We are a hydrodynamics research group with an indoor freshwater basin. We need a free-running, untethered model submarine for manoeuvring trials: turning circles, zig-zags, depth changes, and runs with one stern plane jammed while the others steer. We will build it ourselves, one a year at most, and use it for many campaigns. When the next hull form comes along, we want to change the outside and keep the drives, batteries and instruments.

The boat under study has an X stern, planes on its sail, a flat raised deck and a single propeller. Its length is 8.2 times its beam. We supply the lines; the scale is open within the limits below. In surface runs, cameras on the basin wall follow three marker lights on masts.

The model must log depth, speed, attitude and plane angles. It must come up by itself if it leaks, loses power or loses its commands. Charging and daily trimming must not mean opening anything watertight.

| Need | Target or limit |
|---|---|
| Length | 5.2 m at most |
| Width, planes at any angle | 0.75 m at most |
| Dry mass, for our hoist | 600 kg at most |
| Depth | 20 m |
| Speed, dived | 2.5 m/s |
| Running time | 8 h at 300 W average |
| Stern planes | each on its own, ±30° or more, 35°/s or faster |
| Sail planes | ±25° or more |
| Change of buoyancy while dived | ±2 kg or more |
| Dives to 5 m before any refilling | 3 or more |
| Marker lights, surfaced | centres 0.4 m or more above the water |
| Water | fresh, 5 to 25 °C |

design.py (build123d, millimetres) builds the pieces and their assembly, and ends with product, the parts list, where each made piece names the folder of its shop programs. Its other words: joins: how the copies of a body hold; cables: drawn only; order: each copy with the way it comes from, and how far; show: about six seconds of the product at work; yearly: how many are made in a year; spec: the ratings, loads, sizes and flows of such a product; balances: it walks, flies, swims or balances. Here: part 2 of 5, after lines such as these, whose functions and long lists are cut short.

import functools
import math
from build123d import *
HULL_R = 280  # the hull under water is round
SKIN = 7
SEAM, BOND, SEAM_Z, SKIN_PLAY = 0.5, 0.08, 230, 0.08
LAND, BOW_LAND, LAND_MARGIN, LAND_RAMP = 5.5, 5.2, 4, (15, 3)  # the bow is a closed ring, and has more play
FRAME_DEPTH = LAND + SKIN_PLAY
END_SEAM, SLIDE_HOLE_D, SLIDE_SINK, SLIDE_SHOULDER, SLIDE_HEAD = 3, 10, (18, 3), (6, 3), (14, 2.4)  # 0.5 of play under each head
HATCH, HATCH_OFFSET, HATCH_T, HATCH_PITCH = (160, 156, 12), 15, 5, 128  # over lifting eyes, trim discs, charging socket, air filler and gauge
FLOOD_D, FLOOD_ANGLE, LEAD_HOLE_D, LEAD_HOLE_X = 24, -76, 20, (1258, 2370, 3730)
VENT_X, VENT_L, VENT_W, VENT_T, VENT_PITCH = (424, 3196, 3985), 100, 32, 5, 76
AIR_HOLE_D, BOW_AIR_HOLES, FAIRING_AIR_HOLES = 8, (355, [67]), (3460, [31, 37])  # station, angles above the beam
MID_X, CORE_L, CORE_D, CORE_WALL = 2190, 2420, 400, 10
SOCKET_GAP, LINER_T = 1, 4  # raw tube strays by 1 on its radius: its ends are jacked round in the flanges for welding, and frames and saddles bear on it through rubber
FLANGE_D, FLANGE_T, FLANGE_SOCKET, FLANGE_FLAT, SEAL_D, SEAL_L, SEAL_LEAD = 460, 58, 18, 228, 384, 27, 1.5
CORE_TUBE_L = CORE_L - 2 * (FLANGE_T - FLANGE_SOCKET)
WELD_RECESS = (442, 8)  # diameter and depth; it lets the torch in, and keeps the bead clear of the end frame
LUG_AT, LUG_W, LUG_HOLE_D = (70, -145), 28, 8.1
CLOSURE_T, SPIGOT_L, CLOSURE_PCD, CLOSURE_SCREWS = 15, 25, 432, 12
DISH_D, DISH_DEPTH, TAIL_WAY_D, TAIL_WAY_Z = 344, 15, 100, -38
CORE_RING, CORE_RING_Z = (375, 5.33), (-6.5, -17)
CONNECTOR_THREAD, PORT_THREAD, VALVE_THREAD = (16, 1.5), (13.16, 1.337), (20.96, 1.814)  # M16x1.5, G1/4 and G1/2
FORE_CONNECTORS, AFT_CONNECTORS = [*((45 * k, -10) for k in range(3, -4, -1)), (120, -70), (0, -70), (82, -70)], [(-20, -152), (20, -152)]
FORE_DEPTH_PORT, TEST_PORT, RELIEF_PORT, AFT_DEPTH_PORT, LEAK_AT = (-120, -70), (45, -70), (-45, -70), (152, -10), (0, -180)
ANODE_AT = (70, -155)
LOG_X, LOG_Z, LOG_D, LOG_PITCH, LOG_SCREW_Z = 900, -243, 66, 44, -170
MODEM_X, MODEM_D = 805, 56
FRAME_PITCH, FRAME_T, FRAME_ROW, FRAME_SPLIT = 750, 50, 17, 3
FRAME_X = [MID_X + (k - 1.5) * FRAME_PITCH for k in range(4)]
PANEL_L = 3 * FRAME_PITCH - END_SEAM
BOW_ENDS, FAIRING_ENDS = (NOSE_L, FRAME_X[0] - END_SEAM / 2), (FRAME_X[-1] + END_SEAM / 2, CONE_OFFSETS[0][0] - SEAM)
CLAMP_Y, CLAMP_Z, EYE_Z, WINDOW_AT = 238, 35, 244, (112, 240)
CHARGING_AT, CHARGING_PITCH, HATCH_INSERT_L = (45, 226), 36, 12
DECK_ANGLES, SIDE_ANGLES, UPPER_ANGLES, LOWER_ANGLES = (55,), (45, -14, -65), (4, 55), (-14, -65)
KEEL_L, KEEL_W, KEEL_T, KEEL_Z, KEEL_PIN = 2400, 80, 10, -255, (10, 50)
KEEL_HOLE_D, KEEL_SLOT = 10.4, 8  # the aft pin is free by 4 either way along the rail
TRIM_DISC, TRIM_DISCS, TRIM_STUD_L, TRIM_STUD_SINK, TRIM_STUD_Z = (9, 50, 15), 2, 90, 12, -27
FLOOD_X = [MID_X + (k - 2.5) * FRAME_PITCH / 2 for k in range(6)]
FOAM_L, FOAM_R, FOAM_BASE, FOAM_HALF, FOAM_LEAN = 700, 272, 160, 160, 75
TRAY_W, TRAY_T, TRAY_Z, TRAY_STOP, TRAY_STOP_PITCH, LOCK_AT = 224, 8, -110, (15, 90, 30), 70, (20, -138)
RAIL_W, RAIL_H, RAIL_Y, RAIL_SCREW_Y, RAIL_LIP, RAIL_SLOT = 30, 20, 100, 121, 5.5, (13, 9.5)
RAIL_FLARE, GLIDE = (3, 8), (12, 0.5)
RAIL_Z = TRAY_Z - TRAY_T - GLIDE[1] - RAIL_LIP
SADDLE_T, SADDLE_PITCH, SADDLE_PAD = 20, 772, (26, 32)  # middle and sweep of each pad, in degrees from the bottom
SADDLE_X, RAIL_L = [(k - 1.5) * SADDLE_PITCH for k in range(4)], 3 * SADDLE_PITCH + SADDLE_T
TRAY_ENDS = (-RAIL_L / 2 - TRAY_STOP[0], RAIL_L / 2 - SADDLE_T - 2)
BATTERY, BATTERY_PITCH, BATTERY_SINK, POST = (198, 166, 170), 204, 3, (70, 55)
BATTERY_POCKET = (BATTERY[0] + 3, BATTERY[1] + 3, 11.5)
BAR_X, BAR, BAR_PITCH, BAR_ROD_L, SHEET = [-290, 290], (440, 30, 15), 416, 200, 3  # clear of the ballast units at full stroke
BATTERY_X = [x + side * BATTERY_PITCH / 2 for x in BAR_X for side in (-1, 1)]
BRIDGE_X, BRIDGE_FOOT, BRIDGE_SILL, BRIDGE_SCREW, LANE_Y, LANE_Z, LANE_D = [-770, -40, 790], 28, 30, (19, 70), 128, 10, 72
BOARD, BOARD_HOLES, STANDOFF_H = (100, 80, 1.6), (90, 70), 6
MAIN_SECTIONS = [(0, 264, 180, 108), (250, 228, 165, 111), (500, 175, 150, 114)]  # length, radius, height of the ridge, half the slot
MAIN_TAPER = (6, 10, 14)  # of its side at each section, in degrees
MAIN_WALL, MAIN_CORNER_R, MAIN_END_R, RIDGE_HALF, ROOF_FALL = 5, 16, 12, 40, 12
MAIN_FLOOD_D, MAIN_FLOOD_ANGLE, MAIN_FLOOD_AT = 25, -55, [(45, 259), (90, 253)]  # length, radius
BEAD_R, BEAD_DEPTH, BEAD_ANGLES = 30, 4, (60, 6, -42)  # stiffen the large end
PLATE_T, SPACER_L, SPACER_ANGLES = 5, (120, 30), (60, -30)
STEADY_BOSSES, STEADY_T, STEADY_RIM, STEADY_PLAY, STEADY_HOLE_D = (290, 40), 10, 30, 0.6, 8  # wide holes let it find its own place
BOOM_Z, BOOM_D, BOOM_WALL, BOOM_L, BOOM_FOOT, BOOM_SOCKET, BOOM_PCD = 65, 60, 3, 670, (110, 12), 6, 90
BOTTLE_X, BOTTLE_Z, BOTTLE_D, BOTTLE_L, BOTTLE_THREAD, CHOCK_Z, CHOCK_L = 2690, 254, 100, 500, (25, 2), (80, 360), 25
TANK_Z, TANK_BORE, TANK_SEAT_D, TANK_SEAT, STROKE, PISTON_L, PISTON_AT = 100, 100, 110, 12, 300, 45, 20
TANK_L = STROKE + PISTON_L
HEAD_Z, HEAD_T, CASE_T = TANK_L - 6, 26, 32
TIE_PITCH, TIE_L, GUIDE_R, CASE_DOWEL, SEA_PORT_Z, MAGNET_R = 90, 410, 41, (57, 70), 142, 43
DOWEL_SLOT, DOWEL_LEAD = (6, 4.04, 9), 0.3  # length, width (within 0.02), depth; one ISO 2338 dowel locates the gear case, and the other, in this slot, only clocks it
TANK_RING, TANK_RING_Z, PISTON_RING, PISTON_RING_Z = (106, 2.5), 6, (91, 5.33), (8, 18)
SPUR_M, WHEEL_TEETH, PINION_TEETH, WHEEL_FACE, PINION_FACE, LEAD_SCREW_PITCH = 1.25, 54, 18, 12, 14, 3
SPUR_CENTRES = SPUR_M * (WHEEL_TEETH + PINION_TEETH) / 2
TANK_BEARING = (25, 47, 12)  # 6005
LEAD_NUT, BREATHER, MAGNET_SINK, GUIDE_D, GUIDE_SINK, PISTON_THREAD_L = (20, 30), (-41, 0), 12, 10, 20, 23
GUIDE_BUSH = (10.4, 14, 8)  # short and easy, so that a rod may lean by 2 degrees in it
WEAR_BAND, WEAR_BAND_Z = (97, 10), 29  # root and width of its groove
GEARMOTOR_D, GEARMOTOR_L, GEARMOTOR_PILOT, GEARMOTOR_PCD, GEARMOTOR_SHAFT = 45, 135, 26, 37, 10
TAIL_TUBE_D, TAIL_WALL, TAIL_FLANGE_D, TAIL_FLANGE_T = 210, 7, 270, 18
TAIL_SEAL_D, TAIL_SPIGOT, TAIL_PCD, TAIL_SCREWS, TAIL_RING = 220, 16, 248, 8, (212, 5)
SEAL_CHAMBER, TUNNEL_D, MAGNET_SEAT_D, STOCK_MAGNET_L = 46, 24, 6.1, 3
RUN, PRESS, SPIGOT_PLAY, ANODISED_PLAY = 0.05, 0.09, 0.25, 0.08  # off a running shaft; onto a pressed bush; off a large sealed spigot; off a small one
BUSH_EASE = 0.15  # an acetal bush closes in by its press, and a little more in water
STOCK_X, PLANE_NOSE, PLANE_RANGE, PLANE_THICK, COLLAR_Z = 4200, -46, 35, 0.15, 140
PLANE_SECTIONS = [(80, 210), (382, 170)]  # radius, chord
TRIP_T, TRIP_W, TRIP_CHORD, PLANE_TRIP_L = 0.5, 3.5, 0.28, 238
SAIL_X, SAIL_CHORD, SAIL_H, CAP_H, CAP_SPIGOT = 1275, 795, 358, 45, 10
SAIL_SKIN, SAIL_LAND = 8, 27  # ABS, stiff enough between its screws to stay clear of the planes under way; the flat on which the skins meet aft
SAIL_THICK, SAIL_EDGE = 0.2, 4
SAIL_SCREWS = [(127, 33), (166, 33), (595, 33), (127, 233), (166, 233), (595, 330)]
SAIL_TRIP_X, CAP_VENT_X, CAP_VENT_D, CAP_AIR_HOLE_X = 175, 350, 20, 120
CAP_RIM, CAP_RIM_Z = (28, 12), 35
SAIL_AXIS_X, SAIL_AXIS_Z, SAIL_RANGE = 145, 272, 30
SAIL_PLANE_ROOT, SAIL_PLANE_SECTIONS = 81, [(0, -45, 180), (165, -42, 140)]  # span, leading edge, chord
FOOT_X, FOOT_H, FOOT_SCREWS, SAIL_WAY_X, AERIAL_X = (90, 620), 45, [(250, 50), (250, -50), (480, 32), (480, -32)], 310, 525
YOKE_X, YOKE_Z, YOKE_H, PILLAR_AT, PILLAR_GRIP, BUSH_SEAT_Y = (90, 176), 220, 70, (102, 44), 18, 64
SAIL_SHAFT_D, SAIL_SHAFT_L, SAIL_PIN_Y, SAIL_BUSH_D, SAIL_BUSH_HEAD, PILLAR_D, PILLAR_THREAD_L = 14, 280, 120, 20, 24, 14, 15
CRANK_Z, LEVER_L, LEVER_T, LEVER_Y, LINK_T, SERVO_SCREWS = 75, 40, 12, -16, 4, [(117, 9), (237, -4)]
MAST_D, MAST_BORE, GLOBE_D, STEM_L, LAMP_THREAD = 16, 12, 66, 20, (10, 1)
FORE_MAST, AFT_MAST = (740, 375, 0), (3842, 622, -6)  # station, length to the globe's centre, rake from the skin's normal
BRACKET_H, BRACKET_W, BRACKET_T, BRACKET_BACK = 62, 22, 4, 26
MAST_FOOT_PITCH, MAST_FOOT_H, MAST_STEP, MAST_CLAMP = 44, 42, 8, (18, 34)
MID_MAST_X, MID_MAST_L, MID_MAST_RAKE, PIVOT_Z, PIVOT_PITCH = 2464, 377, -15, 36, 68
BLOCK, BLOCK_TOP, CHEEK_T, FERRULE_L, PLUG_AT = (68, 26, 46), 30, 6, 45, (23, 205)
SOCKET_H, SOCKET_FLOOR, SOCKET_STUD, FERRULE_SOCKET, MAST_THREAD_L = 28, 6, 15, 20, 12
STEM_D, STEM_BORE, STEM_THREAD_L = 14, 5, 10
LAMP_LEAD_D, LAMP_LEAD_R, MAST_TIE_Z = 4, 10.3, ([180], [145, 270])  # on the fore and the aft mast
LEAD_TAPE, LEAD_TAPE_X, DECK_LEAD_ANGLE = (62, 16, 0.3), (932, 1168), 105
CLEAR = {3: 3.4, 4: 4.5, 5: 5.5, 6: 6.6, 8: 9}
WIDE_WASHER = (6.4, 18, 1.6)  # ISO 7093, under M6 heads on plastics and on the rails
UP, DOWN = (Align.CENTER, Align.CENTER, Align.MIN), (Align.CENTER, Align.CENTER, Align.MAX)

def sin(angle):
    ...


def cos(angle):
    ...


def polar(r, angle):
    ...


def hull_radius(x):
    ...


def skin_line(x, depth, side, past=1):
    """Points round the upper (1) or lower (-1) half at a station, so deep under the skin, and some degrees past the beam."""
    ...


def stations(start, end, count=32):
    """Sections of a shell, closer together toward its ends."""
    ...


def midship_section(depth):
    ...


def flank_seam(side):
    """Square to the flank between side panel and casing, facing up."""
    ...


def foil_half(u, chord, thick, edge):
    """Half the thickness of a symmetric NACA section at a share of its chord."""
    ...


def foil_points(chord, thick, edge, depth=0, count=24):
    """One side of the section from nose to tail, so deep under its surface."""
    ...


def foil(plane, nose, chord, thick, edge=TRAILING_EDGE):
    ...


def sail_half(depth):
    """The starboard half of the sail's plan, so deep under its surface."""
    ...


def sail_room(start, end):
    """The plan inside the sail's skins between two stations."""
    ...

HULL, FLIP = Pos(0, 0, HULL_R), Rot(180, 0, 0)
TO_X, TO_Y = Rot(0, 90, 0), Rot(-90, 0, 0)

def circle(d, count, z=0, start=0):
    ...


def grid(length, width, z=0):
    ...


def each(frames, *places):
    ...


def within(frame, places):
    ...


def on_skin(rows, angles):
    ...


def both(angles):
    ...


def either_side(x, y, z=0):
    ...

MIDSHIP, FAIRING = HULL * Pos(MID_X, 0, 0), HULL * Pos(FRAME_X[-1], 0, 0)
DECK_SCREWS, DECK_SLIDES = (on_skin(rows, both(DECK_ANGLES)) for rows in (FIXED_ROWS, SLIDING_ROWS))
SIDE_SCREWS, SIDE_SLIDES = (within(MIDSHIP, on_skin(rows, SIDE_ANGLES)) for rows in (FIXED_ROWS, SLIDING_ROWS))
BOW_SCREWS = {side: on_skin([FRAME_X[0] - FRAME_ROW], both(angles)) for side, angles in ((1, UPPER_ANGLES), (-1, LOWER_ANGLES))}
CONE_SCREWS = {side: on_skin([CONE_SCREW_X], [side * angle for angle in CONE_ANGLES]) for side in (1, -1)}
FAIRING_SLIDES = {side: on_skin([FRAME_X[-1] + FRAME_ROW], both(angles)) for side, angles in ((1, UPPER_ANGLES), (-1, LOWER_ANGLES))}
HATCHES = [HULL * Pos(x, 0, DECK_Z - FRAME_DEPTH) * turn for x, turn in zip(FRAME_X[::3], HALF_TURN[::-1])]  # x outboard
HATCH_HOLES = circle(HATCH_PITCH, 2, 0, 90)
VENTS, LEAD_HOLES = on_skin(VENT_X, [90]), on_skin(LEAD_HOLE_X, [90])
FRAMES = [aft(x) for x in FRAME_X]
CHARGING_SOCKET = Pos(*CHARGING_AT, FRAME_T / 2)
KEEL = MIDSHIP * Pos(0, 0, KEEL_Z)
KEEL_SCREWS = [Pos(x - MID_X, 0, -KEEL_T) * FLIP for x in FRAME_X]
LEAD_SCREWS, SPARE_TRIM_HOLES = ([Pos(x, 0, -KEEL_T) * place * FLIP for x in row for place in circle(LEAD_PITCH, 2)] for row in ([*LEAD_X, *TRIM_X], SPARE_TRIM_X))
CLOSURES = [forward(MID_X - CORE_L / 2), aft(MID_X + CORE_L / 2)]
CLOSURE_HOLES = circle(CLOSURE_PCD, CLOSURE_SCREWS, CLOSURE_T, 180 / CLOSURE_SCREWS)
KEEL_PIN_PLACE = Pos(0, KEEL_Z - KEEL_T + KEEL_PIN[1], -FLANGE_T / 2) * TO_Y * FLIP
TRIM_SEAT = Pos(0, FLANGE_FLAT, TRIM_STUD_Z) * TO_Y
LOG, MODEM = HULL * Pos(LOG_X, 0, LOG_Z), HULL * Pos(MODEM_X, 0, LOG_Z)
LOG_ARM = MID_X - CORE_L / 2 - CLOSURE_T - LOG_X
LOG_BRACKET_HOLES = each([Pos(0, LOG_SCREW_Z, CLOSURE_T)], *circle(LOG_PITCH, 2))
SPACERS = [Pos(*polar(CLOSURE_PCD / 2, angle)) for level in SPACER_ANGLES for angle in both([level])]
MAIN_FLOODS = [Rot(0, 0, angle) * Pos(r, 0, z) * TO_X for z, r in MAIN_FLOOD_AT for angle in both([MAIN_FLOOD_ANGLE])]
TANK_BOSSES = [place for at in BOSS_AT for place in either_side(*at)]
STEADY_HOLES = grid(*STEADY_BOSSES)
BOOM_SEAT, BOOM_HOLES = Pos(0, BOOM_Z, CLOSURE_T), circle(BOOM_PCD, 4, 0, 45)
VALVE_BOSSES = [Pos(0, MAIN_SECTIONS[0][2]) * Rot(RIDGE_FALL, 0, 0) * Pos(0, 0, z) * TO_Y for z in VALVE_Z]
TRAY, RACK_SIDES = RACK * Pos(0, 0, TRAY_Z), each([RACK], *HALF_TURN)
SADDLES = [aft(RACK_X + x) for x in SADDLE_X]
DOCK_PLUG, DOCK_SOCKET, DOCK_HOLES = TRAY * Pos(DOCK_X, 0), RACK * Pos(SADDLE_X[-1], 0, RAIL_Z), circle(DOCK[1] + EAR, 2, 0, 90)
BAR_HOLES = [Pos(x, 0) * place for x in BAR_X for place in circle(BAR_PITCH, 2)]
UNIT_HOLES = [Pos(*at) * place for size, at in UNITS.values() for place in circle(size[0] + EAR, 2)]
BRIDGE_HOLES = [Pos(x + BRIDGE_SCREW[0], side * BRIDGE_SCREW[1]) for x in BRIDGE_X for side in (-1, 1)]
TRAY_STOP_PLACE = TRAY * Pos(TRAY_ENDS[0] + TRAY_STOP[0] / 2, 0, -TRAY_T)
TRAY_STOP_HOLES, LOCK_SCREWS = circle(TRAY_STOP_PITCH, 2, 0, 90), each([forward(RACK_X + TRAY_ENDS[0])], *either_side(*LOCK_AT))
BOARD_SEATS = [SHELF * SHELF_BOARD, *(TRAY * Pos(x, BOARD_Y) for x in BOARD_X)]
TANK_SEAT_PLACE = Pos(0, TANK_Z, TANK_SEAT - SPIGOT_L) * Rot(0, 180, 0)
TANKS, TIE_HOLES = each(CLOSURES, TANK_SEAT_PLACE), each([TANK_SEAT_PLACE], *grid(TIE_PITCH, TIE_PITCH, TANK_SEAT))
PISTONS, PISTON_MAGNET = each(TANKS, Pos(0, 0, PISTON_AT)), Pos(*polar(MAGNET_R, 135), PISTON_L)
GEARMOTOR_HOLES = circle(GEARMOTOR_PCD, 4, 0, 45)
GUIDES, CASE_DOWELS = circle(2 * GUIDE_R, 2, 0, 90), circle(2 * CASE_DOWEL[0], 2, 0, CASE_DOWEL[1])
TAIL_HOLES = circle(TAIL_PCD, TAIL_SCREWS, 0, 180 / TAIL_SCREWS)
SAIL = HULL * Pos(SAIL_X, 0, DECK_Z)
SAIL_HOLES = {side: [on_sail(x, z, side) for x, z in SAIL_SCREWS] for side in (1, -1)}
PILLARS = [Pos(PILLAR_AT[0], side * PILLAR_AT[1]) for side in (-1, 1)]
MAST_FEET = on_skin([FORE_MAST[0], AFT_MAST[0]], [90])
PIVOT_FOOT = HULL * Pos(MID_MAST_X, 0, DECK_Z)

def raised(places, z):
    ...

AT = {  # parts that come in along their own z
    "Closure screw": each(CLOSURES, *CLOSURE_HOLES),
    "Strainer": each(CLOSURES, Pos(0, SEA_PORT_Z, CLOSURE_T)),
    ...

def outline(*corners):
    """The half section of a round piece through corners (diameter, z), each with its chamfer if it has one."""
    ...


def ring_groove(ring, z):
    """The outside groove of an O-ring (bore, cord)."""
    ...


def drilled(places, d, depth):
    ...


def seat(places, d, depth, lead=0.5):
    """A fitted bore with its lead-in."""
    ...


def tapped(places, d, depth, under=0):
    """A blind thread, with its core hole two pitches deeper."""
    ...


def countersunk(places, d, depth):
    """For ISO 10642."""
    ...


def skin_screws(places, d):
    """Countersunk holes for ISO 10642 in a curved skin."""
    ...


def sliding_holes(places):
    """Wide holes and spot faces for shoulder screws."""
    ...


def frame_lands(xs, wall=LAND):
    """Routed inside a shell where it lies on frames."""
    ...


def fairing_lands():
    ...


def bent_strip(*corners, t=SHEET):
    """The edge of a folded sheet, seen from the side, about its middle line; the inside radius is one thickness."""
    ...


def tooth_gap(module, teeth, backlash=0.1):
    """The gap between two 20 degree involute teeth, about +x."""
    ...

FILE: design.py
def shell_sections(ends, side, origin):
    sections = []
    for x in stations(*ends):
        outer, inner = skin_line(x, 0, side), skin_line(x, SKIN, side)
        with BuildSketch(Plane.YZ.offset(x - origin)) as section:
            with BuildLine():
                for points in (outer, inner):
                    add(Edge.make_spline([Vector(p) for p in points], parameters=list(range(len(points)))))
                Line(outer[0], inner[0])
                Line(outer[-1], inner[-1])
            make_face()
        sections.append(section.sketch)
    return sections


def fitting_holes(frame, vent, foot, pitch, screw):
    drilled(within(frame, [vent]), 10, 2 * SKIN)
    drilled(within(frame, each([vent], *circle(VENT_PITCH, 2))), CLEAR[4], 2 * SKIN)
    drilled(within(frame, each([foot], *circle(pitch, 2))), CLEAR[screw], 2 * SKIN)


def hatch_plan(gap=0):
    length, width, corner_r = HATCH
    with BuildSketch() as plan:
        with Locations((HATCH_OFFSET, 0)):
            RectangleRounded(length + 2 * gap, width + 2 * gap, corner_r + gap)
    return plan.sketch


def hatchway(frame, hatch):
    return frame.inverse() * hatch * hatch_plan(END_SEAM / 2)


def air_holes(frame, x, angles):
    drilled(within(frame, on_skin([x], both(angles))), AIR_HOLE_D, 2 * SKIN)


def make_hatch():
    with BuildPart() as hatch:
        extrude(hatch_plan(), HATCH_T)
        countersunk(raised(HATCH_HOLES, HATCH_T), 5, HATCH_T)
    return hatch.part


def make_upper_bow():
    with BuildPart() as bow:
        loft(shell_sections(BOW_ENDS, 1, 0))
        split(bisect_by=Plane.XY.offset(BOND))
        frame_lands(FRAME_X[:1], BOW_LAND)
        skin_screws(within(HULL, BOW_SCREWS[1]), 5)
        fitting_holes(HULL, VENTS[0], MAST_FEET[0], MAST_FOOT_PITCH, 6)
        air_holes(HULL, *BOW_AIR_HOLES)
        extrude(hatchway(HULL, HATCHES[0]), 2 * SKIN, both=True, mode=Mode.SUBTRACT)
    return bow.part


def make_lower_bow():
    with BuildPart() as bow:
        loft(shell_sections(BOW_ENDS, -1, 0))
        split(bisect_by=Plane.XY.offset(-BOND), keep=Keep.BOTTOM)
        frame_lands(FRAME_X[:1], BOW_LAND)
        skin_screws(within(HULL, BOW_SCREWS[-1]), 5)
        drilled(within(HULL, on_skin((500, 750), both([FLOOD_ANGLE]))), FLOOD_D, 2 * SKIN)
        for x, d in ((LOG_X, LOG_D), (MODEM_X, MODEM_D)):
            drilled(within(HULL, on_skin([x], [-90])), d + 10, 2 * SKIN)  # windows of the Doppler log and the acoustic modem
    return bow.part


def make_upper_fairing():
    with BuildPart() as fairing:
        loft(shell_sections(FAIRING_ENDS, 1, FRAME_X[-1]))
        split(bisect_by=Plane.XY.offset(SEAM / 2))
        fairing_lands()
        skin_screws(within(FAIRING, CONE_SCREWS[1]), 5)
        sliding_holes(within(FAIRING, FAIRING_SLIDES[1]))
        fitting_holes(FAIRING, VENTS[2], MAST_FEET[1], MAST_FOOT_PITCH, 6)
        drilled(within(FAIRING, LEAD_HOLES[2:]), LEAD_HOLE_D, 2 * SKIN)
        air_holes(FAIRING, *FAIRING_AIR_HOLES)
        extrude(hatchway(FAIRING, HATCHES[1]), 2 * SKIN, both=True, mode=Mode.SUBTRACT)
    return fairing.part


def make_lower_fairing():
    with BuildPart() as fairing:
        loft(shell_sections(FAIRING_ENDS, -1, FRAME_X[-1]))
        split(bisect_by=Plane.XY.offset(-SEAM / 2), keep=Keep.BOTTOM)
        fairing_lands()
        skin_screws(within(FAIRING, CONE_SCREWS[-1]), 5)
        sliding_holes(within(FAIRING, FAIRING_SLIDES[-1]))
        drilled(within(FAIRING, on_skin((3400, 3650), both([FLOOD_ANGLE]))), FLOOD_D, 2 * SKIN)
    return fairing.part


def make_deck_casing():
    with BuildPart() as casing:
        with BuildSketch(Plane.YZ):
            add(midship_section(0))
            add(midship_section(SKIN), mode=Mode.SUBTRACT)
        extrude(amount=PANEL_L / 2, both=True)
        for side in (1, -1):
            split(bisect_by=flank_seam(side).offset(SEAM))
        frame_lands([x - MID_X for x in FRAME_X])
        skin_screws(within(MIDSHIP, DECK_SCREWS), 5)
        sliding_holes(within(MIDSHIP, DECK_SLIDES))
        for hatch in HATCHES:
            extrude(hatchway(MIDSHIP, hatch), 2 * SKIN, both=True, mode=Mode.SUBTRACT)
        fitting_holes(MIDSHIP, VENTS[1], PIVOT_FOOT, PIVOT_PITCH, 5)
        drilled(within(MIDSHIP, [SAIL * Pos(*at) for at in FOOT_SCREWS]), CLEAR[8], 2 * SKIN)
        drilled(within(MIDSHIP, [SAIL * Pos(SAIL_WAY_X, 0)]), 50, 2 * SKIN)  # leads and flood water of the sail
        drilled(within(MIDSHIP, LEAD_HOLES[:2]), LEAD_HOLE_D, 2 * SKIN)
    return casing.part

def make_side_panel():
    with BuildPart() as panel:
        with BuildSketch(Plane.YZ):
            add(midship_section(0))
            add(midship_section(SKIN), mode=Mode.SUBTRACT)
            with Locations((SEAM, 0)):
                Rectangle(HULL_R, 3 * HULL_R, align=(Align.MIN, Align.CENTER), mode=Mode.INTERSECT)
        extrude(amount=PANEL_L / 2, both=True)
        split(bisect_by=flank_seam(1).offset(-SEAM), keep=Keep.BOTTOM)
        frame_lands([x - MID_X for x in FRAME_X])
        skin_screws(SIDE_SCREWS, 5)
        sliding_holes(SIDE_SLIDES)
        drilled(within(MIDSHIP, on_skin(FLOOD_X, [FLOOD_ANGLE])), FLOOD_D, 2 * SKIN)
    return panel.part


def make_vent_plate():
    boss_d, boss_h, vent_d = 26, 11, 10
    with BuildPart() as plate:
        with BuildSketch():
            SlotOverall(VENT_L, VENT_W)
        extrude(amount=VENT_T)
        revolve(outline((0, 0), (boss_d, 0), (boss_d, boss_h, 2), (0, boss_h)), Axis.Z)
        seat([Pos(0, 0, boss_h)], vent_d, boss_h)
        drilled(circle(VENT_PITCH, 2), CLEAR[4], VENT_T)
    return plate.part


def frame_holes(angles):
    return within(FRAMES[1], on_skin([FRAME_X[1] - FRAME_ROW, FRAME_X[1] + FRAME_ROW], both(angles)))


def make_upper_frame():
    notch_w, corner_r, window_d = 100, 10, 56
    with BuildPart() as frame:
        with BuildSketch():
            add(midship_section(FRAME_DEPTH))
            Circle(CORE_D / 2 + LINER_T, mode=Mode.SUBTRACT)
            with Locations((0, FRAME_SPLIT)):
                Rectangle(3 * HULL_R, 2 * HULL_R, align=(Align.CENTER, Align.MAX), mode=Mode.SUBTRACT)
            with Locations((0, EYE_Z), *((side * (CLAMP_Y - 18 + notch_w / 2), CLAMP_Z) for side in (-1, 1))):
                RectangleRounded(notch_w, HULL_R, corner_r, align=(Align.CENTER, Align.MIN), mode=Mode.SUBTRACT)
            with Locations(*either_side(*WINDOW_AT)):
                Circle(window_d / 2, mode=Mode.SUBTRACT)
        extrude(amount=FRAME_T / 2, both=True)
        tapped(frame_holes([*UPPER_ANGLES, SIDE_ANGLES[0]]), 5, 13, LAND)
        drilled([Pos(side * CLAMP_Y, CLAMP_Z) * TO_Y for side in (-1, 1)], CLEAR[8], CLAMP_Z)
        tapped([Pos(0, EYE_Z) * TO_Y], 16, 30)
        tapped(within(FRAMES[0], each(HATCHES[:1], *HATCH_HOLES)), 8, HATCH_INSERT_L + 2)
        tapped(each([CHARGING_SOCKET], *circle(CHARGING_PITCH, 2)), 4, 9)
    return frame.part


def make_lower_frame():
    window_d, window_r, window_angles = 44, 237, (-27, -40, -53)
    with BuildPart() as frame:
        with BuildSketch():
            Circle(HULL_R - FRAME_DEPTH)
            Circle(CORE_D / 2 + LINER_T, mode=Mode.SUBTRACT)
            with Locations((0, KEEL_Z)):
                Rectangle(3 * HULL_R, -KEEL_Z - FRAME_SPLIT, align=(Align.CENTER, Align.MIN), mode=Mode.INTERSECT)
            with Locations(*(polar(window_r, angle) for angle in both(window_angles))):
                Circle(window_d / 2, mode=Mode.SUBTRACT)
        extrude(amount=FRAME_T / 2, both=True)
        tapped(frame_holes(LOWER_ANGLES), 5, 13, LAND)
        tapped([Pos(side * CLAMP_Y, -FRAME_SPLIT) * TO_Y for side in (-1, 1)], 8, 18)
        tapped([Pos(0, KEEL_Z) * TO_Y * FLIP], 8, 18)
    return frame.part


def make_keel_rail():
    """Its hole on the fore flange's pin sets the station of the frames; with its slot on the aft one, it sets their roll."""
    fore_pin, aft_pin = (Pos(place.position.X, 0) for place in within(KEEL, AT["Keel pin"]))
    with BuildPart() as rail:
        Box(KEEL_L, KEEL_W, KEEL_T, align=DOWN)
        countersunk(KEEL_SCREWS + LEAD_SCREWS + SPARE_TRIM_HOLES, 8, KEEL_T)
        drilled([fore_pin], KEEL_HOLE_D, KEEL_T)
        with BuildSketch(aft_pin):
            SlotCenterToCenter(KEEL_SLOT, KEEL_HOLE_D)
        extrude(amount=-KEEL_T, mode=Mode.SUBTRACT)
    return rail.part


def make_keel_pad():
    """Backs the skin under a frame, where the hull lies on chocks or in slings."""
    with BuildPart() as pad:
        with BuildSketch():
            Circle(HULL_R - FRAME_DEPTH)
            with Locations((0, KEEL_Z - KEEL_T)):
                Rectangle(KEEL_W, KEEL_T, align=(Align.CENTER, Align.MAX), mode=Mode.INTERSECT)
        extrude(amount=FRAME_T / 2, both=True)
        drilled([Pos(0, KEEL_Z - KEEL_T) * TO_Y], 20, KEEL_T)
    return pad.part


def make_foam_block():
    with BuildPart() as block:
        with BuildSketch(Plane.YZ):
            Circle(FOAM_R)
            Circle(CORE_D / 2, mode=Mode.SUBTRACT)
            with Locations((0, FOAM_BASE)):
                Rectangle(2 * FOAM_HALF, FOAM_R, align=(Align.CENTER, Align.MIN), mode=Mode.INTERSECT)
        extrude(amount=FOAM_L / 2, both=True)
    return block.part


# ======== sail
def make_starboard_sail_skin():
    outer, inner = ([(x, max(y, BOND)) for x, y in foil_points(SAIL_CHORD, SAIL_THICK, SAIL_EDGE, depth)] for depth in (0, SAIL_SKIN))
    inner[-1] = (SAIL_CHORD - SAIL_LAND, BOND)  # where the inside runs out on the land
    with BuildPart() as skin:
        with BuildSketch(Plane.XY.offset(SEAM)):
            with BuildLine():
                Spline(*outer)
                Spline(*inner)
                Line(outer[0], inner[0])
                Polyline(outer[-1], (SAIL_CHORD, BOND), inner[-1])
            make_face()
        extrude(amount=SAIL_H - SEAM - BOND, dir=(0, 0, 1))
        skin_screws(SAIL_HOLES[1], 4)
        drilled([Pos(SAIL_AXIS_X, SAIL_PLANE_ROOT, SAIL_AXIS_Z) * TO_Y], SAIL_BUSH_HEAD + 1, 20)
    return skin.part


def make_port_sail_skin():
    with BuildPart() as skin:
        add(make_starboard_sail_skin())
        mirror(about=Plane.XZ, mode=Mode.REPLACE)
    return skin.part


def make_sail_cap():
    with BuildPart() as cap:
        revolve(sail_half(0), Axis.X, 180)
        scale(by=(1, 1, CAP_H / (SAIL_THICK * SAIL_CHORD / 2)), about=(0, 0, 0))
        extrude(sail_room(20, SAIL_CHORD - 80), CAP_SPIGOT, dir=(0, 0, -1))
        drilled([Pos(CAP_VENT_X, 0)], CAP_VENT_D, 2 * CAP_H)
        drilled([Pos(CAP_VENT_X, 0, CAP_H)], CAP_RIM[0], CAP_H - CAP_RIM_Z)
        drilled([Pos(CAP_AIR_HOLE_X, 0)], AIR_HOLE_D, 2 * CAP_H)
    return cap.part


def make_vent_rim():
    d, height = CAP_RIM[0] - BOND, CAP_RIM[1]
    with BuildPart() as rim:
        revolve(outline((CAP_VENT_D, 0, 0.5), (d, 0, 0.5), (d, height, 1), (CAP_VENT_D, height, 1)), Axis.Z)
    return rim.part


def sail_threads(start, end, z=0):
    tapped(each([Pos(0, 0, -z)], *SAIL_HOLES[1][start:end], *SAIL_HOLES[-1][start:end]), 4, 10, SAIL_SKIN)


def make_sail_foot():
    window = (180, 84)
    with BuildPart() as foot:
        with BuildSketch():
            add(sail_room(*FOOT_X))
            with Locations((SAIL_WAY_X + 50, 0)):
                RectangleRounded(*window, 20, mode=Mode.SUBTRACT)
        extrude(amount=FOOT_H)
        sail_threads(0, 3)
        tapped([Pos(*at) * FLIP for at in FOOT_SCREWS], 8, 25)
        tapped([Pos(*at, FOOT_H) for at in SERVO_SCREWS], 5, 14)
        tapped([Pos(AERIAL_X, 0, FOOT_H)], 6, 15)
        with Locations(*each(PILLARS, FLIP)):
            CounterBoreHole(CLEAR[6] / 2, WIDE_WASHER[1] / 2 + 0.5, FOOT_H - PILLAR_GRIP, FOOT_H)
    return foot.part


def make_sail_pillar():
    d, length = PILLAR_D, YOKE_Z - FOOT_H
    with BuildPart() as pillar:
        revolve(outline((0, 0), (d, 0, 0.5), (d, length, 0.5), (0, length)), Axis.Z)
        tapped([Pos(0, 0, length), FLIP], 6, PILLAR_THREAD_L)
    return pillar.part


def make_sail_yoke():
    bay_w, bay_x, bay_y = 62, SAIL_AXIS_X - 22, -10
    with BuildPart() as yoke:
        with BuildSketch():
            add(sail_room(*YOKE_X))
            with Locations((bay_x, bay_y)):
                RectangleRounded(100, bay_w, 9, align=(Align.MIN, Align.CENTER), mode=Mode.SUBTRACT)
        extrude(amount=YOKE_H)
        with Locations((SAIL_AXIS_X, 0, SAIL_AXIS_Z - YOKE_Z - SAIL_BUSH_HEAD / 2 - 2)), PolarLocations(BUSH_SEAT_Y, 2, 90):
            Box(20, 120, YOKE_H, align=(Align.MIN, Align.CENTER, Align.MIN), mode=Mode.SUBTRACT)  # flats under the heads of the bushes
        sail_threads(3, 5, YOKE_Z)
        drilled([Pos(SAIL_AXIS_X, 0, SAIL_AXIS_Z - YOKE_Z) * TO_Y], SAIL_BUSH_D, SAIL_PLANE_ROOT)
        with Locations(*each(PILLARS, Pos(0, 0, YOKE_H))):
            CounterBoreHole(CLEAR[6] / 2, 5.5, YOKE_H - PILLAR_GRIP, YOKE_H)
    return yoke.part


def make_sail_spacer():
    x, z = SAIL_SCREWS[-1]
    with BuildPart() as spacer:
        extrude(sail_room(x - 15, x + 15), 10, both=True)
        sail_threads(5, 6, z)
    return spacer.part


def make_sail_bush():
    bore, d, length, head_l = SAIL_SHAFT_D + BUSH_EASE, SAIL_BUSH_D + PRESS, 22, SAIL_PLANE_ROOT - BUSH_SEAT_Y - 0.2
    with BuildPart() as bush:
        revolve(outline((bore, -length, 0.5), (d, -length, 0.5), (d, 0), (SAIL_BUSH_HEAD, 0), (SAIL_BUSH_HEAD, head_l, 0.5), (bore, head_l, 0.5)), Axis.Z)
    return bush.part


def make_sail_shaft():
    d, half = SAIL_SHAFT_D - RUN, SAIL_SHAFT_L / 2
    with BuildPart() as shaft:
        revolve(outline((0, -half), (d, -half, 1), (d, half, 1), (0, half)), Axis.Z)
        drilled([Pos(0, 0, z) * TO_Y for z in (-SAIL_PIN_Y, LEVER_T / 2 - LEVER_Y, SAIL_PIN_Y)], 4, d)
    return shaft.part


def make_sail_lever():
    hub_d, eye_d = 24, 14
    with BuildPart() as lever:
        with BuildSketch():
            Circle(hub_d / 2)
            with Locations((LEVER_L, 0)):
                Circle(eye_d / 2)
            lean = math.degrees(math.acos((hub_d - eye_d) / 2 / LEVER_L))
            (x0, y0), (x1, y1) = polar(hub_d / 2, lean), polar(eye_d / 2, lean)
            Polygon((x0, -y0), (LEVER_L + x1, -y1), (LEVER_L + x1, y1), (x0, y0), align=None)
        extrude(amount=LEVER_T)
        seat([Pos(0, 0, LEVER_T)], SAIL_SHAFT_D, LEVER_T)
        drilled([Pos(LEVER_L, 0)], 5, LEVER_T)
        drilled([Pos(0, 0, LEVER_T / 2) * TO_Y], 4, hub_d)
    return lever.part


def make_sail_link():
    length, width = SAIL_AXIS_Z - CRANK_Z, 16
    with BuildPart() as link:
        with BuildSketch():
            with Locations((0, length / 2)):
                SlotCenterToCenter(length, width, rotation=90)
        extrude(amount=LINK_T)
        drilled([Pos(0, 0), Pos(0, length)], 6, LINK_T)
    return link.part


def make_sail_plane():
    with BuildPart() as plane:
        loft([foil(Plane.XY.offset(span), nose, chord, PLANE_THICK) for span, nose, chord in SAIL_PLANE_SECTIONS], ruled=True)
        seat([FLIP], SAIL_SHAFT_D, SAIL_SHAFT_L / 2 - SAIL_PLANE_ROOT + 3)
        drilled([Pos(0, 0, SAIL_PIN_Y - SAIL_PLANE_ROOT) * TO_Y], 4, 20)
    return plane.part


def trip_strip(length):
    """Makes the boundary layer turbulent, as it is at full size."""
    with BuildPart() as strip:
        Box(length, TRIP_W, TRIP_T, align=UP)
    return strip.part


def make_sail_trip():
    return trip_strip(SAIL_H - 2)


def make_plane_trip():
    return trip_strip(PLANE_TRIP_L)


def make_tip_trip():
    return trip_strip(PLANE_THICK * PLANE_SECTIONS[1][1])


def cap_trip():
    """Tape that carries the sail's trips on over its crown."""
    with BuildPart() as tape:
        for x in (SAIL_TRIP_X - TRIP_W / 2, SAIL_TRIP_X + TRIP_W / 2):
            half = foil_half(x / SAIL_CHORD, SAIL_CHORD, SAIL_THICK, SAIL_EDGE)
            high = half * CAP_H / (SAIL_THICK * SAIL_CHORD / 2)
            with BuildSketch(Plane.YZ.offset(x)):
                Ellipse(half + TRIP_T, high + TRIP_T)
                Ellipse(half, high, mode=Mode.SUBTRACT)
                Rectangle(SAIL_CHORD, SAIL_CHORD, align=(Align.CENTER, Align.MAX), mode=Mode.SUBTRACT)
        loft(ruled=True)
    return tape.part


# ======== masts
def mast_foot(rake, crown_r=None):
    flange, flange_t, boss_d, ear, slit = (60, 32), 12, 28, (18, 16, 16), 1.5
    mast = Rot(0, rake, 0)
    with BuildPart() as foot:
        with BuildSketch(Plane.XY.offset(flange_t)):
            SlotOverall(*flange)
        extrude(amount=-flange_t - bool(crown_r))
        with Locations(mast * Pos(0, 0, MAST_FOOT_H)):
            Cylinder(boss_d / 2, MAST_FOOT_H - 3, align=DOWN)
        with Locations(mast * Pos(MAST_CLAMP[0] - 2, 0, MAST_CLAMP[1])):
            Box(*ear)
            Box(2 * boss_d - 24, slit, 40, mode=Mode.SUBTRACT)
        seat([mast * Pos(0, 0, MAST_FOOT_H)], MAST_D, MAST_FOOT_H - MAST_STEP)
        drilled([mast * Pos(MAST_CLAMP[0], 0, MAST_CLAMP[1]) * TO_Y], CLEAR[4], ear[1])
        drilled(circle(MAST_FOOT_PITCH, 2), 7, flange_t)
        if crown_r:
            with Locations(Pos(0, 0, -crown_r) * TO_X):
                Cylinder(crown_r, 2 * flange[0], mode=Mode.SUBTRACT)
    return foot.part


def make_fore_mast_foot():
    return mast_foot(FORE_MAST[2])


def make_aft_mast_foot():
    return mast_foot(AFT_MAST[2], hull_radius(AFT_MAST[0]) + 15)


def make_mast_plug():
    d, length, collar = MAST_BORE - 0.1, 22, 2
    with BuildPart() as plug:
        revolve(outline((0, 0), (MAST_D, 0), (MAST_D, -collar), (d, -collar), (d, -length, 0.5), (0, -length)), Axis.Z)
        tapped([Pos()], 5, MAST_THREAD_L)
    return plug.part


def lamp_bracket_line():
    low, high, front, back = BRACKET_T / 2, BRACKET_H - BRACKET_T / 2, -BRACKET_W / 2, BRACKET_BACK - BRACKET_T / 2
    return [(front, low), (back, low), (back, high), (front, high)]


def make_lamp_bracket():
    with BuildPart() as bracket:
        extrude(bent_strip(*lamp_bracket_line(), t=BRACKET_T), BRACKET_W / 2, both=True)
        drilled([Pos()], CLEAR[5], BRACKET_T)
        drilled([Pos(0, 0, BRACKET_H)], LAMP_THREAD[0] + 0.5, BRACKET_T)
    return bracket.part


def make_lamp_stem():
    d, thread, relief_d, length, bore = STEM_D, LAMP_THREAD[0], 8.5, STEM_THREAD_L, STEM_BORE
    with BuildPart() as stem:
        revolve(outline((bore, -length), (thread, -length, 0.8), (thread, -2), (relief_d, -2), (relief_d, 0), (d, 0), (d, STEM_L / 2), (bore, STEM_L / 2)), Axis.Z)
        mirror(about=Plane.XY.offset(STEM_L / 2))
    return stem.part


def make_pivot_bracket():
    base, cheek_l, height = (84, 50, 8), 44, 54
    with BuildPart() as bracket:
        with BuildSketch():
            RectangleRounded(*base[:2], 8)
        extrude(amount=base[2])
        with Locations(*circle(BLOCK[1] + CHEEK_T, 2, 0, 90)):
            Box(cheek_l, CHEEK_T, height, align=UP)
        drilled([Pos(0, 0, PIVOT_Z) * TO_Y], 8.2, base[1])
        drilled(circle(PIVOT_PITCH, 2), 5, base[2])
    return bracket.part


def make_pivot_block():
    with BuildPart() as block:
        with BuildSketch(Plane.XZ):
            with Locations((0, BLOCK_TOP)):
                RectangleRounded(BLOCK[0], BLOCK[2], 8, align=(Align.CENTER, Align.MAX))
        extrude(amount=(BLOCK[1] - 0.1) / 2, both=True)
        drilled([TO_Y], 8.2, BLOCK[1])
        tapped([Pos(0, 0, BLOCK_TOP)], 8, 18)
    return block.part


def make_mast_socket():
    flange_d, flange_t, d = 60, 4, 26
    with BuildPart() as socket:
        stud = [(0, -SOCKET_STUD), (8, -SOCKET_STUD, 1), (8, -2.5), (6.2, -2.5), (6.2, 0)]
        revolve(outline(*stud, (flange_d, 0), (flange_d, flange_t, 0.5), (d, flange_t), (d, SOCKET_H, 2), (0, SOCKET_H)), Axis.Z)
        seat([Pos(0, 0, SOCKET_H)], MAST_D + 0.1, SOCKET_H - SOCKET_FLOOR)
    return socket.part


def make_mast_ferrule():
    d = 24
    with BuildPart() as ferrule:
        revolve(outline((LAMP_THREAD[0], 0), (d, 0, 3), (d, -FERRULE_L, 1), (LAMP_THREAD[0], -FERRULE_L)), Axis.Z)
        seat([Pos(0, 0, -FERRULE_L) * FLIP], MAST_D + 0.1, FERRULE_SOCKET)
    return ferrule.part


def make_plug_clip():
    wall, height, plug_d = 2.5, 14, 24
    with BuildPart() as clip:
        with BuildSketch():
            Circle(MAST_D / 2 + wall)
            with Locations((PLUG_AT[0], 0)):
                Circle(plug_d / 2 + wall)
        extrude(amount=height)
        seat([Pos(0, 0, height)], MAST_D + 0.2, height)
        seat([Pos(PLUG_AT[0], 0, height)], plug_d + 0.2, height)
    return clip.part


@functools.cache
def mast_tie():
    """Round a mast and its lamp's lead, which runs up its fore side."""
    width, t, head, lead_r = 5, 1.2, (6, 5, 7), LAMP_LEAD_D / 2 + 0.1
    lean = 180 - math.degrees(math.acos((MAST_D / 2 - lead_r) / LAMP_LEAD_R))
    with BuildPart() as tie:
        with Locations((-LAMP_LEAD_R - lead_r - head[0] / 2, 0)):
            Box(*head)
        for out, mode in ((t, Mode.ADD), (0, Mode.SUBTRACT)):
            (x0, y0), (x1, y1) = polar(MAST_D / 2 + out, lean), polar(lead_r + out, lean)
            with BuildSketch():
                with BuildLine():
                    Line((x0, y0), (x1 - LAMP_LEAD_R, y1))
                    mirror(about=Plane.XZ)
                    ThreePointArc((x0, y0), (MAST_D / 2 + out, 0), (x0, -y0))
                    ThreePointArc((x1 - LAMP_LEAD_R, y1), (-LAMP_LEAD_R - lead_r - out - 0.1, 0), (x1 - LAMP_LEAD_R, -y1))
                make_face()
            extrude(amount=width / 2 if out else width, both=True, mode=mode)
    return tie.part


@functools.cache
def lead_tape():
    """Holds the fore lamp's lead down on the deck."""
    (length, width, t), half, high = LEAD_TAPE, LAMP_LEAD_D / 2 + 0.5, LAMP_LEAD_D + 0.6
    under = [(-width / 2, 0), (-2 * half, 0), (-half, high), (half, high), (2 * half, 0), (width / 2, 0)]
    with BuildPart() as tape:
        with BuildSketch(Plane.YZ):
            Polygon(*under, *((y + math.copysign(t / 2, y), z + t) for y, z in under[::-1]), align=None)
        extrude(amount=length / 2, both=True)
    return tape.part


# ======== pressure core: it buckles at 26 bar, against 2 bar at 20 m
def tube(d, wall, length):
    with BuildPart() as pipe:
        with BuildSketch():
            Circle(d / 2)
            Circle(d / 2 - wall, mode=Mode.SUBTRACT)
        extrude(amount=length)
    return pipe.part


def make_core_tube():
    return tube(CORE_D, CORE_WALL, CORE_TUBE_L)


def make_core_flange():
    bore, floor = CORE_D - 2 * CORE_WALL, FLANGE_SOCKET - FLANGE_T
    with BuildPart() as flange:
        with BuildSketch(Plane.XY.offset(-FLANGE_T)) as plan:
            Circle(FLANGE_D / 2)
            Circle(bore / 2, mode=Mode.SUBTRACT)
            with Locations(*either_side(LUG_AT[0], LUG_AT[1] - LUG_W)):
                SlotCenterToCenter(2 * LUG_W, LUG_W, rotation=90)
            fillet([v for v in plan.vertices() if v.Y < LUG_AT[1] and abs(math.hypot(v.X, v.Y) - bore / 2) < 0.01], 9)
            with Locations((0, FLANGE_FLAT)):
                Rectangle(FLANGE_D, FLANGE_D, align=(Align.CENTER, Align.MIN), mode=Mode.SUBTRACT)
        extrude(amount=FLANGE_T)
        drilled([Pos(0, 0, -FLANGE_T)], *WELD_RECESS)
        seat([Pos(0, 0, WELD_RECESS[1] - FLANGE_T) * FLIP], CORE_D + 2 * SOCKET_GAP, FLANGE_SOCKET - WELD_RECESS[1])
        seat([Pos()], SEAL_D, SEAL_L, SEAL_LEAD)
        tapped(CLOSURE_HOLES, 8, 17, CLOSURE_T)
        drilled(either_side(*LUG_AT, floor), LUG_HOLE_D, SEAL_L)
        drilled([KEEL_PIN_PLACE * Pos(0, 0, KEEL_PIN[1])], *KEEL_PIN)
        tapped([TRIM_SEAT], 8, TRIM_STUD_SINK + 2)
    return flange.part


def closure():
    """What both closures share: the spigot with two O-rings, the dish, and the pad and sea port of the ballast cylinder."""
    spigot_d, pad_r = SEAL_D - SPIGOT_PLAY, 78
    with BuildPart() as plate:
        revolve(outline((0, CLOSURE_T), (FLANGE_D, CLOSURE_T), (FLANGE_D, 0), (spigot_d, 0), (spigot_d, -SPIGOT_L, 1), (0, -SPIGOT_L)), Axis.Z)
        for z in CORE_RING_Z:
            ring_groove(CORE_RING, z)
        with BuildSketch(Plane.XY.offset(-SPIGOT_L)) as dish:
            Circle(DISH_D / 2)
            with Locations((0, TANK_Z + pad_r)):
                SlotOverall(4 * pad_r, 2 * pad_r, rotation=90, mode=Mode.SUBTRACT)
            fillet(dish.vertices().group_by(Axis.Y)[-1], 12)
        extrude(amount=DISH_DEPTH, mode=Mode.SUBTRACT)
        seat([TANK_SEAT_PLACE * Pos(0, 0, TANK_SEAT)], TANK_SEAT_D, TANK_SEAT, 1)
        drilled([Pos(0, SEA_PORT_Z)], PORT_THREAD[0], SPIGOT_L)
        tapped(TIE_HOLES, 6, 14)
        tapped([Pos(*LEAK_AT, -SPIGOT_L) * FLIP, Pos(*ANODE_AT, CLOSURE_T)], 6, 12)
        drilled(CLOSURE_HOLES, CLEAR[8], CLOSURE_T)
        drilled(SPACERS, 8, CLOSURE_T)
    return plate.part


def make_fore_closure():
    with BuildPart() as plate:
        add(closure())
        drilled([Pos(*at) for at in FORE_CONNECTORS], CONNECTOR_THREAD[0], SPIGOT_L)
        drilled([Pos(*at) for at in (FORE_DEPTH_PORT, TEST_PORT, RELIEF_PORT)], PORT_THREAD[0], SPIGOT_L)
        tapped(LOG_BRACKET_HOLES, 5, 11)
        tapped(each([BOOM_SEAT], *BOOM_HOLES), 6, 15)
    return plate.part


def make_aft_closure():
    with BuildPart() as plate:
        add(closure())
        seat([Pos(0, 0, CLOSURE_T)], TAIL_SEAL_D, TAIL_SPIGOT + 1, 1.5)
        tapped(each([Pos(0, 0, CLOSURE_T)], *TAIL_HOLES), 8, 15)
        drilled([Pos(0, TAIL_WAY_Z)], TAIL_WAY_D, SPIGOT_L)
        drilled([Pos(*at) for at in AFT_CONNECTORS], CONNECTOR_THREAD[0], SPIGOT_L)
        drilled([Pos(*AFT_DEPTH_PORT)], PORT_THREAD[0], SPIGOT_L)
    return plate.part


# ======== rack
def make_saddle():
    limber_d = 40
    with BuildPart() as saddle:
        with BuildSketch():
            Circle(CORE_D / 2 - CORE_WALL - LINER_T)
            with Locations((0, RAIL_Z)):
                Rectangle(2 * (RAIL_Y + RAIL_W), CORE_D, align=(Align.CENTER, Align.MAX), mode=Mode.INTERSECT)
            with Locations((0, CORE_WALL - CORE_D / 2)):
                Circle(limber_d / 2, mode=Mode.SUBTRACT)
        extrude(amount=SADDLE_T / 2, both=True)
        tapped(each(either_side(RAIL_SCREW_Y, RAIL_Z), TO_Y), 6, 10)
        tapped(within(SADDLES[-1], each([DOCK_SOCKET], *DOCK_HOLES)), 4, 9)
        drilled(either_side(*LOCK_AT) + either_side(*LUG_AT), 6, SADDLE_T)
    return saddle.part


def make_tray_rail():
    (depth, height), (flare, flare_l), half = RAIL_SLOT, RAIL_FLARE, RAIL_L / 2
    with BuildPart() as rail:
        Box(RAIL_L, RAIL_W, RAIL_H, align=(Align.CENTER, Align.MIN, Align.MIN))
        with BuildSketch(Plane.XZ):
            with Locations((0, RAIL_LIP + height / 2)):
                side = [(-half, height / 2 + flare), (flare_l - half, height / 2), (half - flare_l, height / 2), (half, height / 2 + flare)]
                Polygon(*((x, -z) for x, z in side), *side[::-1], align=None)
        extrude(amount=-depth, mode=Mode.SUBTRACT)
        drilled([Pos(x, RAIL_SCREW_Y - RAIL_Y) for x in SADDLE_X], CLEAR[6], RAIL_H)
    return rail.part

def make_tray():
    (start, end), half, nose, grip, grip_x = TRAY_ENDS, TRAY_W / 2, (30, 8), (110, 32), 46
    with BuildPart() as tray:
        with BuildSketch():
            side = [(start, half), (end - nose[0], half), (end, half - nose[1])]
            Polygon(*((x, -y) for x, y in side), *side[::-1], align=None)
            fillet(vertices(), 10)
            with Locations((start + grip_x, 0)):
                SlotOverall(*grip, rotation=90, mode=Mode.SUBTRACT)
        extrude(amount=-TRAY_T)
        with BuildSketch():
            with Locations(*((x, 0) for x in BATTERY_X)):
                RectangleRounded(*BATTERY_POCKET)
        extrude(amount=-BATTERY_SINK, mode=Mode.SUBTRACT)
        drilled(BAR_HOLES, 6, TRAY_T)
        drilled(UNIT_HOLES + BRIDGE_HOLES + within(TRAY, each([DOCK_PLUG], *DOCK_HOLES)), 4, TRAY_T)
        drilled(within(TRAY, each(BOARD_SEATS[1:], *grid(*BOARD_HOLES))), 3, TRAY_T)
        drilled(within(TRAY, each([TRAY_STOP_PLACE], *TRAY_STOP_HOLES)), CLEAR[5], TRAY_T)
    return tray.part


def make_tray_stop():
    """Ends the tray's way in against the fore saddle, to which it is screwed from the core's mouth."""
    with BuildPart() as stop:
        Box(*TRAY_STOP, align=DOWN)
        tapped(TRAY_STOP_HOLES, 5, 10)
        drilled(within(TRAY_STOP_PLACE, LOCK_SCREWS), CLEAR[6], TRAY_STOP[0])
    return stop.part


def make_battery_bar():
    with BuildPart() as bar:
        Box(*BAR, align=UP)
        drilled(circle(BAR_PITCH, 2), CLEAR[6], BAR[2])
    return bar.part


def bridge_line():
    return [(BRIDGE_FOOT, SHEET / 2), (SHEET / 2, SHEET / 2), (SHEET / 2, BRIDGE_SILL)]


def make_cable_bridge():
    eye_z, rim, half = LANE_Z - TRAY_Z, 10, RAIL_Y - 8
    with BuildPart() as bridge:
        extrude(bent_strip(*bridge_line()), half, both=True)
        with BuildSketch(Plane.YZ):
            Polygon((half - 36, BRIDGE_SILL), (half, BRIDGE_SILL), (LANE_Y + 18, eye_z), (LANE_Y - 18, eye_z), align=None)
            with Locations((LANE_Y, eye_z)):
                Circle(LANE_D / 2 + rim)
                Circle(LANE_D / 2, mode=Mode.SUBTRACT)
            mirror(about=Plane.YZ)
        extrude(amount=SHEET, dir=(1, 0, 0))
        drilled([Pos(BRIDGE_SCREW[0], side * BRIDGE_SCREW[1]) for side in (-1, 1)], CLEAR[4], SHEET)
    return bridge.part


def log_bracket_line():
    back = LOG_ARM - SHEET / 2
    return [(MODEM_X - LOG_X - LOG_D / 2, SHEET / 2), (back, SHEET / 2), (back, LOG_SCREW_Z - LOG_Z + 12)]


def make_log_bracket():
    width = 64
    with BuildPart() as bracket:
        extrude(bent_strip(*log_bracket_line()), width / 2, both=True)
        drilled(within(LOG, each([LOG, MODEM], *circle(LOG_PITCH, 2))), CLEAR[4], SHEET)
        drilled(within(LOG, [LOG, MODEM]), 16, SHEET)
        drilled(within(LOG, each(CLOSURES[:1], *LOG_BRACKET_HOLES)), CLEAR[5], SHEET)
    return bracket.part


def bare_board():
    with BuildPart() as board:
        Box(*BOARD, align=UP)
        drilled(grid(*BOARD_HOLES), 3.2, BOARD[2])
    return board.part


def make_plane_board():
    return bare_board()


def make_ballast_board():
    return bare_board()


def make_safety_board():
    return bare_board()


# ======== main ballast
def main_tank_body(depth=0):
    """A horseshoe that fills bow or tail up to the waterline, so deep under its outside."""
    with BuildPart() as body:
        for (z, r, ridge, slot), inward, taper in zip(MAIN_SECTIONS, (depth, 0, -depth), MAIN_TAPER):
            with BuildSketch(Plane.XY.offset(z + inward)):
                with Locations(Rot(0, 0, -90)):
                    Circle(r - (depth + inward * sin(taper)) / cos(taper))
                with Locations((0, ridge - depth)):
                    Trapezoid(2 * RIDGE_HALF + 4 * r * cos(ROOF_FALL) / sin(ROOF_FALL), 2 * r, ROOF_FALL, align=(Align.CENTER, Align.MAX), mode=Mode.INTERSECT)
                with Locations((0, -r / 2)):
                    SlotCenterToCenter(r, 2 * (slot + depth), rotation=90, mode=Mode.SUBTRACT)
                fillet([v for v in vertices() if math.hypot(v.X, v.Y) > slot + depth + 1], MAIN_CORNER_R - depth)
        loft()
        ends = body.faces().sort_by(Axis.Z)
        fillet(ends[0].edges() + ends[-1].edges(), MAIN_END_R - depth)
        with Locations(*(Rot(0, 0, angle) * Pos(2 * BEAD_R, 0, BEAD_DEPTH - BEAD_R) * TO_X for angle in both(BEAD_ANGLES))):
            Cylinder(BEAD_R + depth, HULL_R, align=UP, mode=Mode.SUBTRACT)
    return body.part


def make_main_tank():
    with BuildPart() as tank:
        add(main_tank_body())
        add(main_tank_body(MAIN_WALL), mode=Mode.SUBTRACT)
        drilled(MAIN_FLOODS, MAIN_FLOOD_D, 2 * MAIN_WALL)
        drilled(VALVE_BOSSES, 16, 2 * MAIN_WALL)
    return tank.part


def make_tank_plate():
    """Drops with its tank onto two studs, and is screwed to the upper spacers."""
    outer_r, inner_r, top, bottom, fork_w, fork_l = 240, 140, 205, -122, 10.5, 40
    with BuildPart() as plate:
        with BuildSketch():
            Circle(outer_r)
            with Locations((0, (top + bottom) / 2)):
                Rectangle(3 * outer_r, top - bottom, mode=Mode.INTERSECT)
            with Locations((0, -inner_r / 2)):
                SlotCenterToCenter(inner_r, 2 * inner_r, rotation=90, mode=Mode.SUBTRACT)
            with Locations(*each(SPACERS[2:], Pos(0, -fork_l / 2))):
                SlotCenterToCenter(fork_l, fork_w, rotation=90, mode=Mode.SUBTRACT)
        extrude(amount=PLATE_T)
        drilled(SPACERS[:2], CLEAR[8], PLATE_T)
        drilled(TANK_BOSSES, CLEAR[6], PLATE_T)
    return plate.part


def make_boom():
    """Carries the fore tank's small end: 140 N bend it by 0.9, at 13 MPa."""
    with BuildPart() as boom:
        add(tube(BOOM_D, BOOM_WALL, BOOM_L))
        drilled([Pos(0, 0, BOOM_SOCKET + 15) * TO_Y], AIR_HOLE_D, BOOM_D)
    return boom.part


def make_boom_foot():
    (d, t), bore, socket_d = BOOM_FOOT, BOOM_D - 2 * BOOM_WALL, BOOM_D + 0.5
    with BuildPart() as foot:
        revolve(outline((bore, 0), (d, 0, 0.5), (d, t, 0.5), (socket_d, t, 0.5), (socket_d, t - BOOM_SOCKET), (bore, t - BOOM_SOCKET)), Axis.Z)
        drilled(BOOM_HOLES, CLEAR[6], t)
    return foot.part


def make_fore_steady():
    (half, high), ring_r = ((size + STEADY_RIM) / 2 for size in STEADY_BOSSES), BOOM_D / 2 + STEADY_RIM
    with BuildPart() as steady:
        with BuildSketch():
            side = [(half, -high), (half, high), (STEADY_RIM, BOOM_Z + ring_r)]
            Polygon(*side, *((-x, y) for x, y in side[::-1]), align=None)
            fillet(vertices(), 10)
            with Locations((0, BOOM_Z)):
                Circle((BOOM_D + STEADY_PLAY) / 2, mode=Mode.SUBTRACT)
        extrude(amount=STEADY_T)
        drilled(STEADY_HOLES, STEADY_HOLE_D, STEADY_T)
    return steady.part


def make_aft_steady():
    """One of two halves, which go round the tail tube between its flanges."""
    with BuildPart() as steady:
        with BuildSketch() as plan:
            Circle(TAIL_TUBE_D / 2 + STEADY_RIM)
            Rectangle(*(size + STEADY_RIM for size in STEADY_BOSSES))
            fillet(plan.vertices(), 10)
            Circle((TAIL_TUBE_D + STEADY_PLAY) / 2, mode=Mode.SUBTRACT)
            with Locations((0, FRAME_SPLIT)):
                Rectangle(2 * HULL_R, HULL_R, align=(Align.CENTER, Align.MAX), mode=Mode.SUBTRACT)
        extrude(amount=STEADY_T)
        drilled(STEADY_HOLES[1::2], STEADY_HOLE_D, STEADY_T)
    return steady.part


def make_bottle_chock():
    width = 80
    with BuildPart() as chock:
        with BuildSketch():
            Rectangle(width, BOTTLE_Z - 0.34 * BOTTLE_D, align=(Align.CENTER, Align.MIN))
            Circle(CORE_D / 2, mode=Mode.SUBTRACT)
            with Locations((0, BOTTLE_Z)):
                Circle(BOTTLE_D / 2, mode=Mode.SUBTRACT)
        extrude(amount=CHOCK_L / 2, both=True)
    return chock.part


# ======== ballast units
def make_tank_cylinder():
    d, spigot_d, spigot_l = TANK_SEAT_D + 2, TANK_SEAT_D - SPIGOT_PLAY, TANK_SEAT + 2
    with BuildPart() as cylinder:
        revolve(outline((TANK_BORE, 0, 1), (spigot_d, 0, 0.8), (spigot_d, spigot_l), (d, spigot_l), (d, TANK_L / 2), (TANK_BORE, TANK_L / 2)), Axis.Z)
        mirror(about=Plane.XY.offset(TANK_L / 2))
        ring_groove(TANK_RING, TANK_RING_Z)
    return cylinder.part


def make_piston():
    d, root, low, high = TANK_BORE - 1, WEAR_BAND[0], WEAR_BAND_Z, WEAR_BAND_Z + WEAR_BAND[1]
    with BuildPart() as piston:
        revolve(outline((0, 0), (d, 0, 1), (d, low), (root, low), (root, high), (d, high), (d, PISTON_L, 1), (0, PISTON_L)), Axis.Z)
        for z in PISTON_RING_Z:
            ring_groove(PISTON_RING, z)
        tapped([Pos(0, 0, PISTON_L)], 8, PISTON_THREAD_L)
        drilled(raised(GUIDES, PISTON_L), GUIDE_D + 0.1, GUIDE_SINK)
        drilled([PISTON_MAGNET], MAGNET_SEAT_D, MAGNET_SINK)
    return piston.part


def make_guide_rod():
    """Two take the lead screw's 2.2 N m off the piston: 27 N each, which leans them by 0.7 degrees and costs 11 N of friction."""
    length = STROKE + 30
    with BuildPart() as rod:
        revolve(outline((0, -GUIDE_SINK), (GUIDE_D, -GUIDE_SINK, 1), (GUIDE_D, length, 1), (0, length)), Axis.Z)
    return rod.part


def make_guide_bush():
    bore, d, length = GUIDE_BUSH
    with BuildPart() as bush:
        revolve(outline((bore, 0, 0.5), (d + PRESS, 0, 0.5), (d + PRESS, length, 0.5), (bore, length, 0.5)), Axis.Z)
    return bush.part


def tank_plan():
    with BuildSketch() as plan:
        with Locations((7, 0)):
            RectangleRounded(138, 124, 16)
    return plan.sketch


def make_tank_head():
    with BuildPart() as head:
        extrude(tank_plan(), HEAD_T)
        seat([FLIP], TANK_SEAT_D, TANK_L - HEAD_Z)
        seat([Pos(0, 0, HEAD_T)], *TANK_BEARING[1:])
        drilled([Pos()], 40, HEAD_T)
        drilled(GUIDES, GUIDE_D + 2, HEAD_T)
        seat(raised(GUIDES, HEAD_T), *GUIDE_BUSH[1:])
        drilled([Pos(*BREATHER)], 9, HEAD_T)
        drilled(grid(TIE_PITCH, TIE_PITCH), CLEAR[6], HEAD_T)
        seat(raised(CASE_DOWELS, HEAD_T), 4, 10, 0.3)
    return head.part


def make_gear_case():
    depth, motor = WHEEL_FACE + 4, Pos(SPUR_CENTRES, 0)
    with BuildPart() as case:
        extrude(tank_plan(), CASE_T)
        with BuildSketch():
            Circle(SPUR_M * (WHEEL_TEETH / 2 + 1) + 2)
            with Locations(motor):
                Circle(GEARMOTOR_PCD / 2 + 6)
            with Locations(*GUIDES, Pos(*BREATHER)):
                Circle(9)
        extrude(amount=depth, mode=Mode.SUBTRACT)
        seat([Pos(0, 0, depth) * FLIP], *TANK_BEARING[1:])
        drilled([Pos()], 40, CASE_T)
        seat([motor * Pos(0, 0, CASE_T)], GEARMOTOR_PILOT, CASE_T)
        with Locations(*each([motor * Pos(0, 0, depth) * FLIP], *GEARMOTOR_HOLES)):
            CounterBoreHole(CLEAR[4] / 2, 4, 6, CASE_T)
        drilled([*GUIDES, Pos(*BREATHER)], GUIDE_D + 2, CASE_T)
        seat(each(grid(TIE_PITCH, TIE_PITCH), FLIP), CLEAR[6], CASE_T)
        seat([CASE_DOWELS[0] * FLIP], 4, 10, DOWEL_LEAD)
        with BuildSketch(CASE_DOWELS[1]):
            SlotOverall(*DOWEL_SLOT[:2], rotation=CASE_DOWEL[1])
        extrude(amount=DOWEL_SLOT[2], mode=Mode.SUBTRACT)
        chamfer(case.edges(Select.LAST).group_by(Axis.Z)[0], DOWEL_LEAD)
    return case.part


def spur(teeth, start):
    gap = tooth_gap(SPUR_M, teeth)
    with BuildSketch() as gear:
        Circle(SPUR_M * (teeth / 2 + 1))
        with PolarLocations(0, teeth, start):
            add(gap, mode=Mode.SUBTRACT)
    return gear.sketch
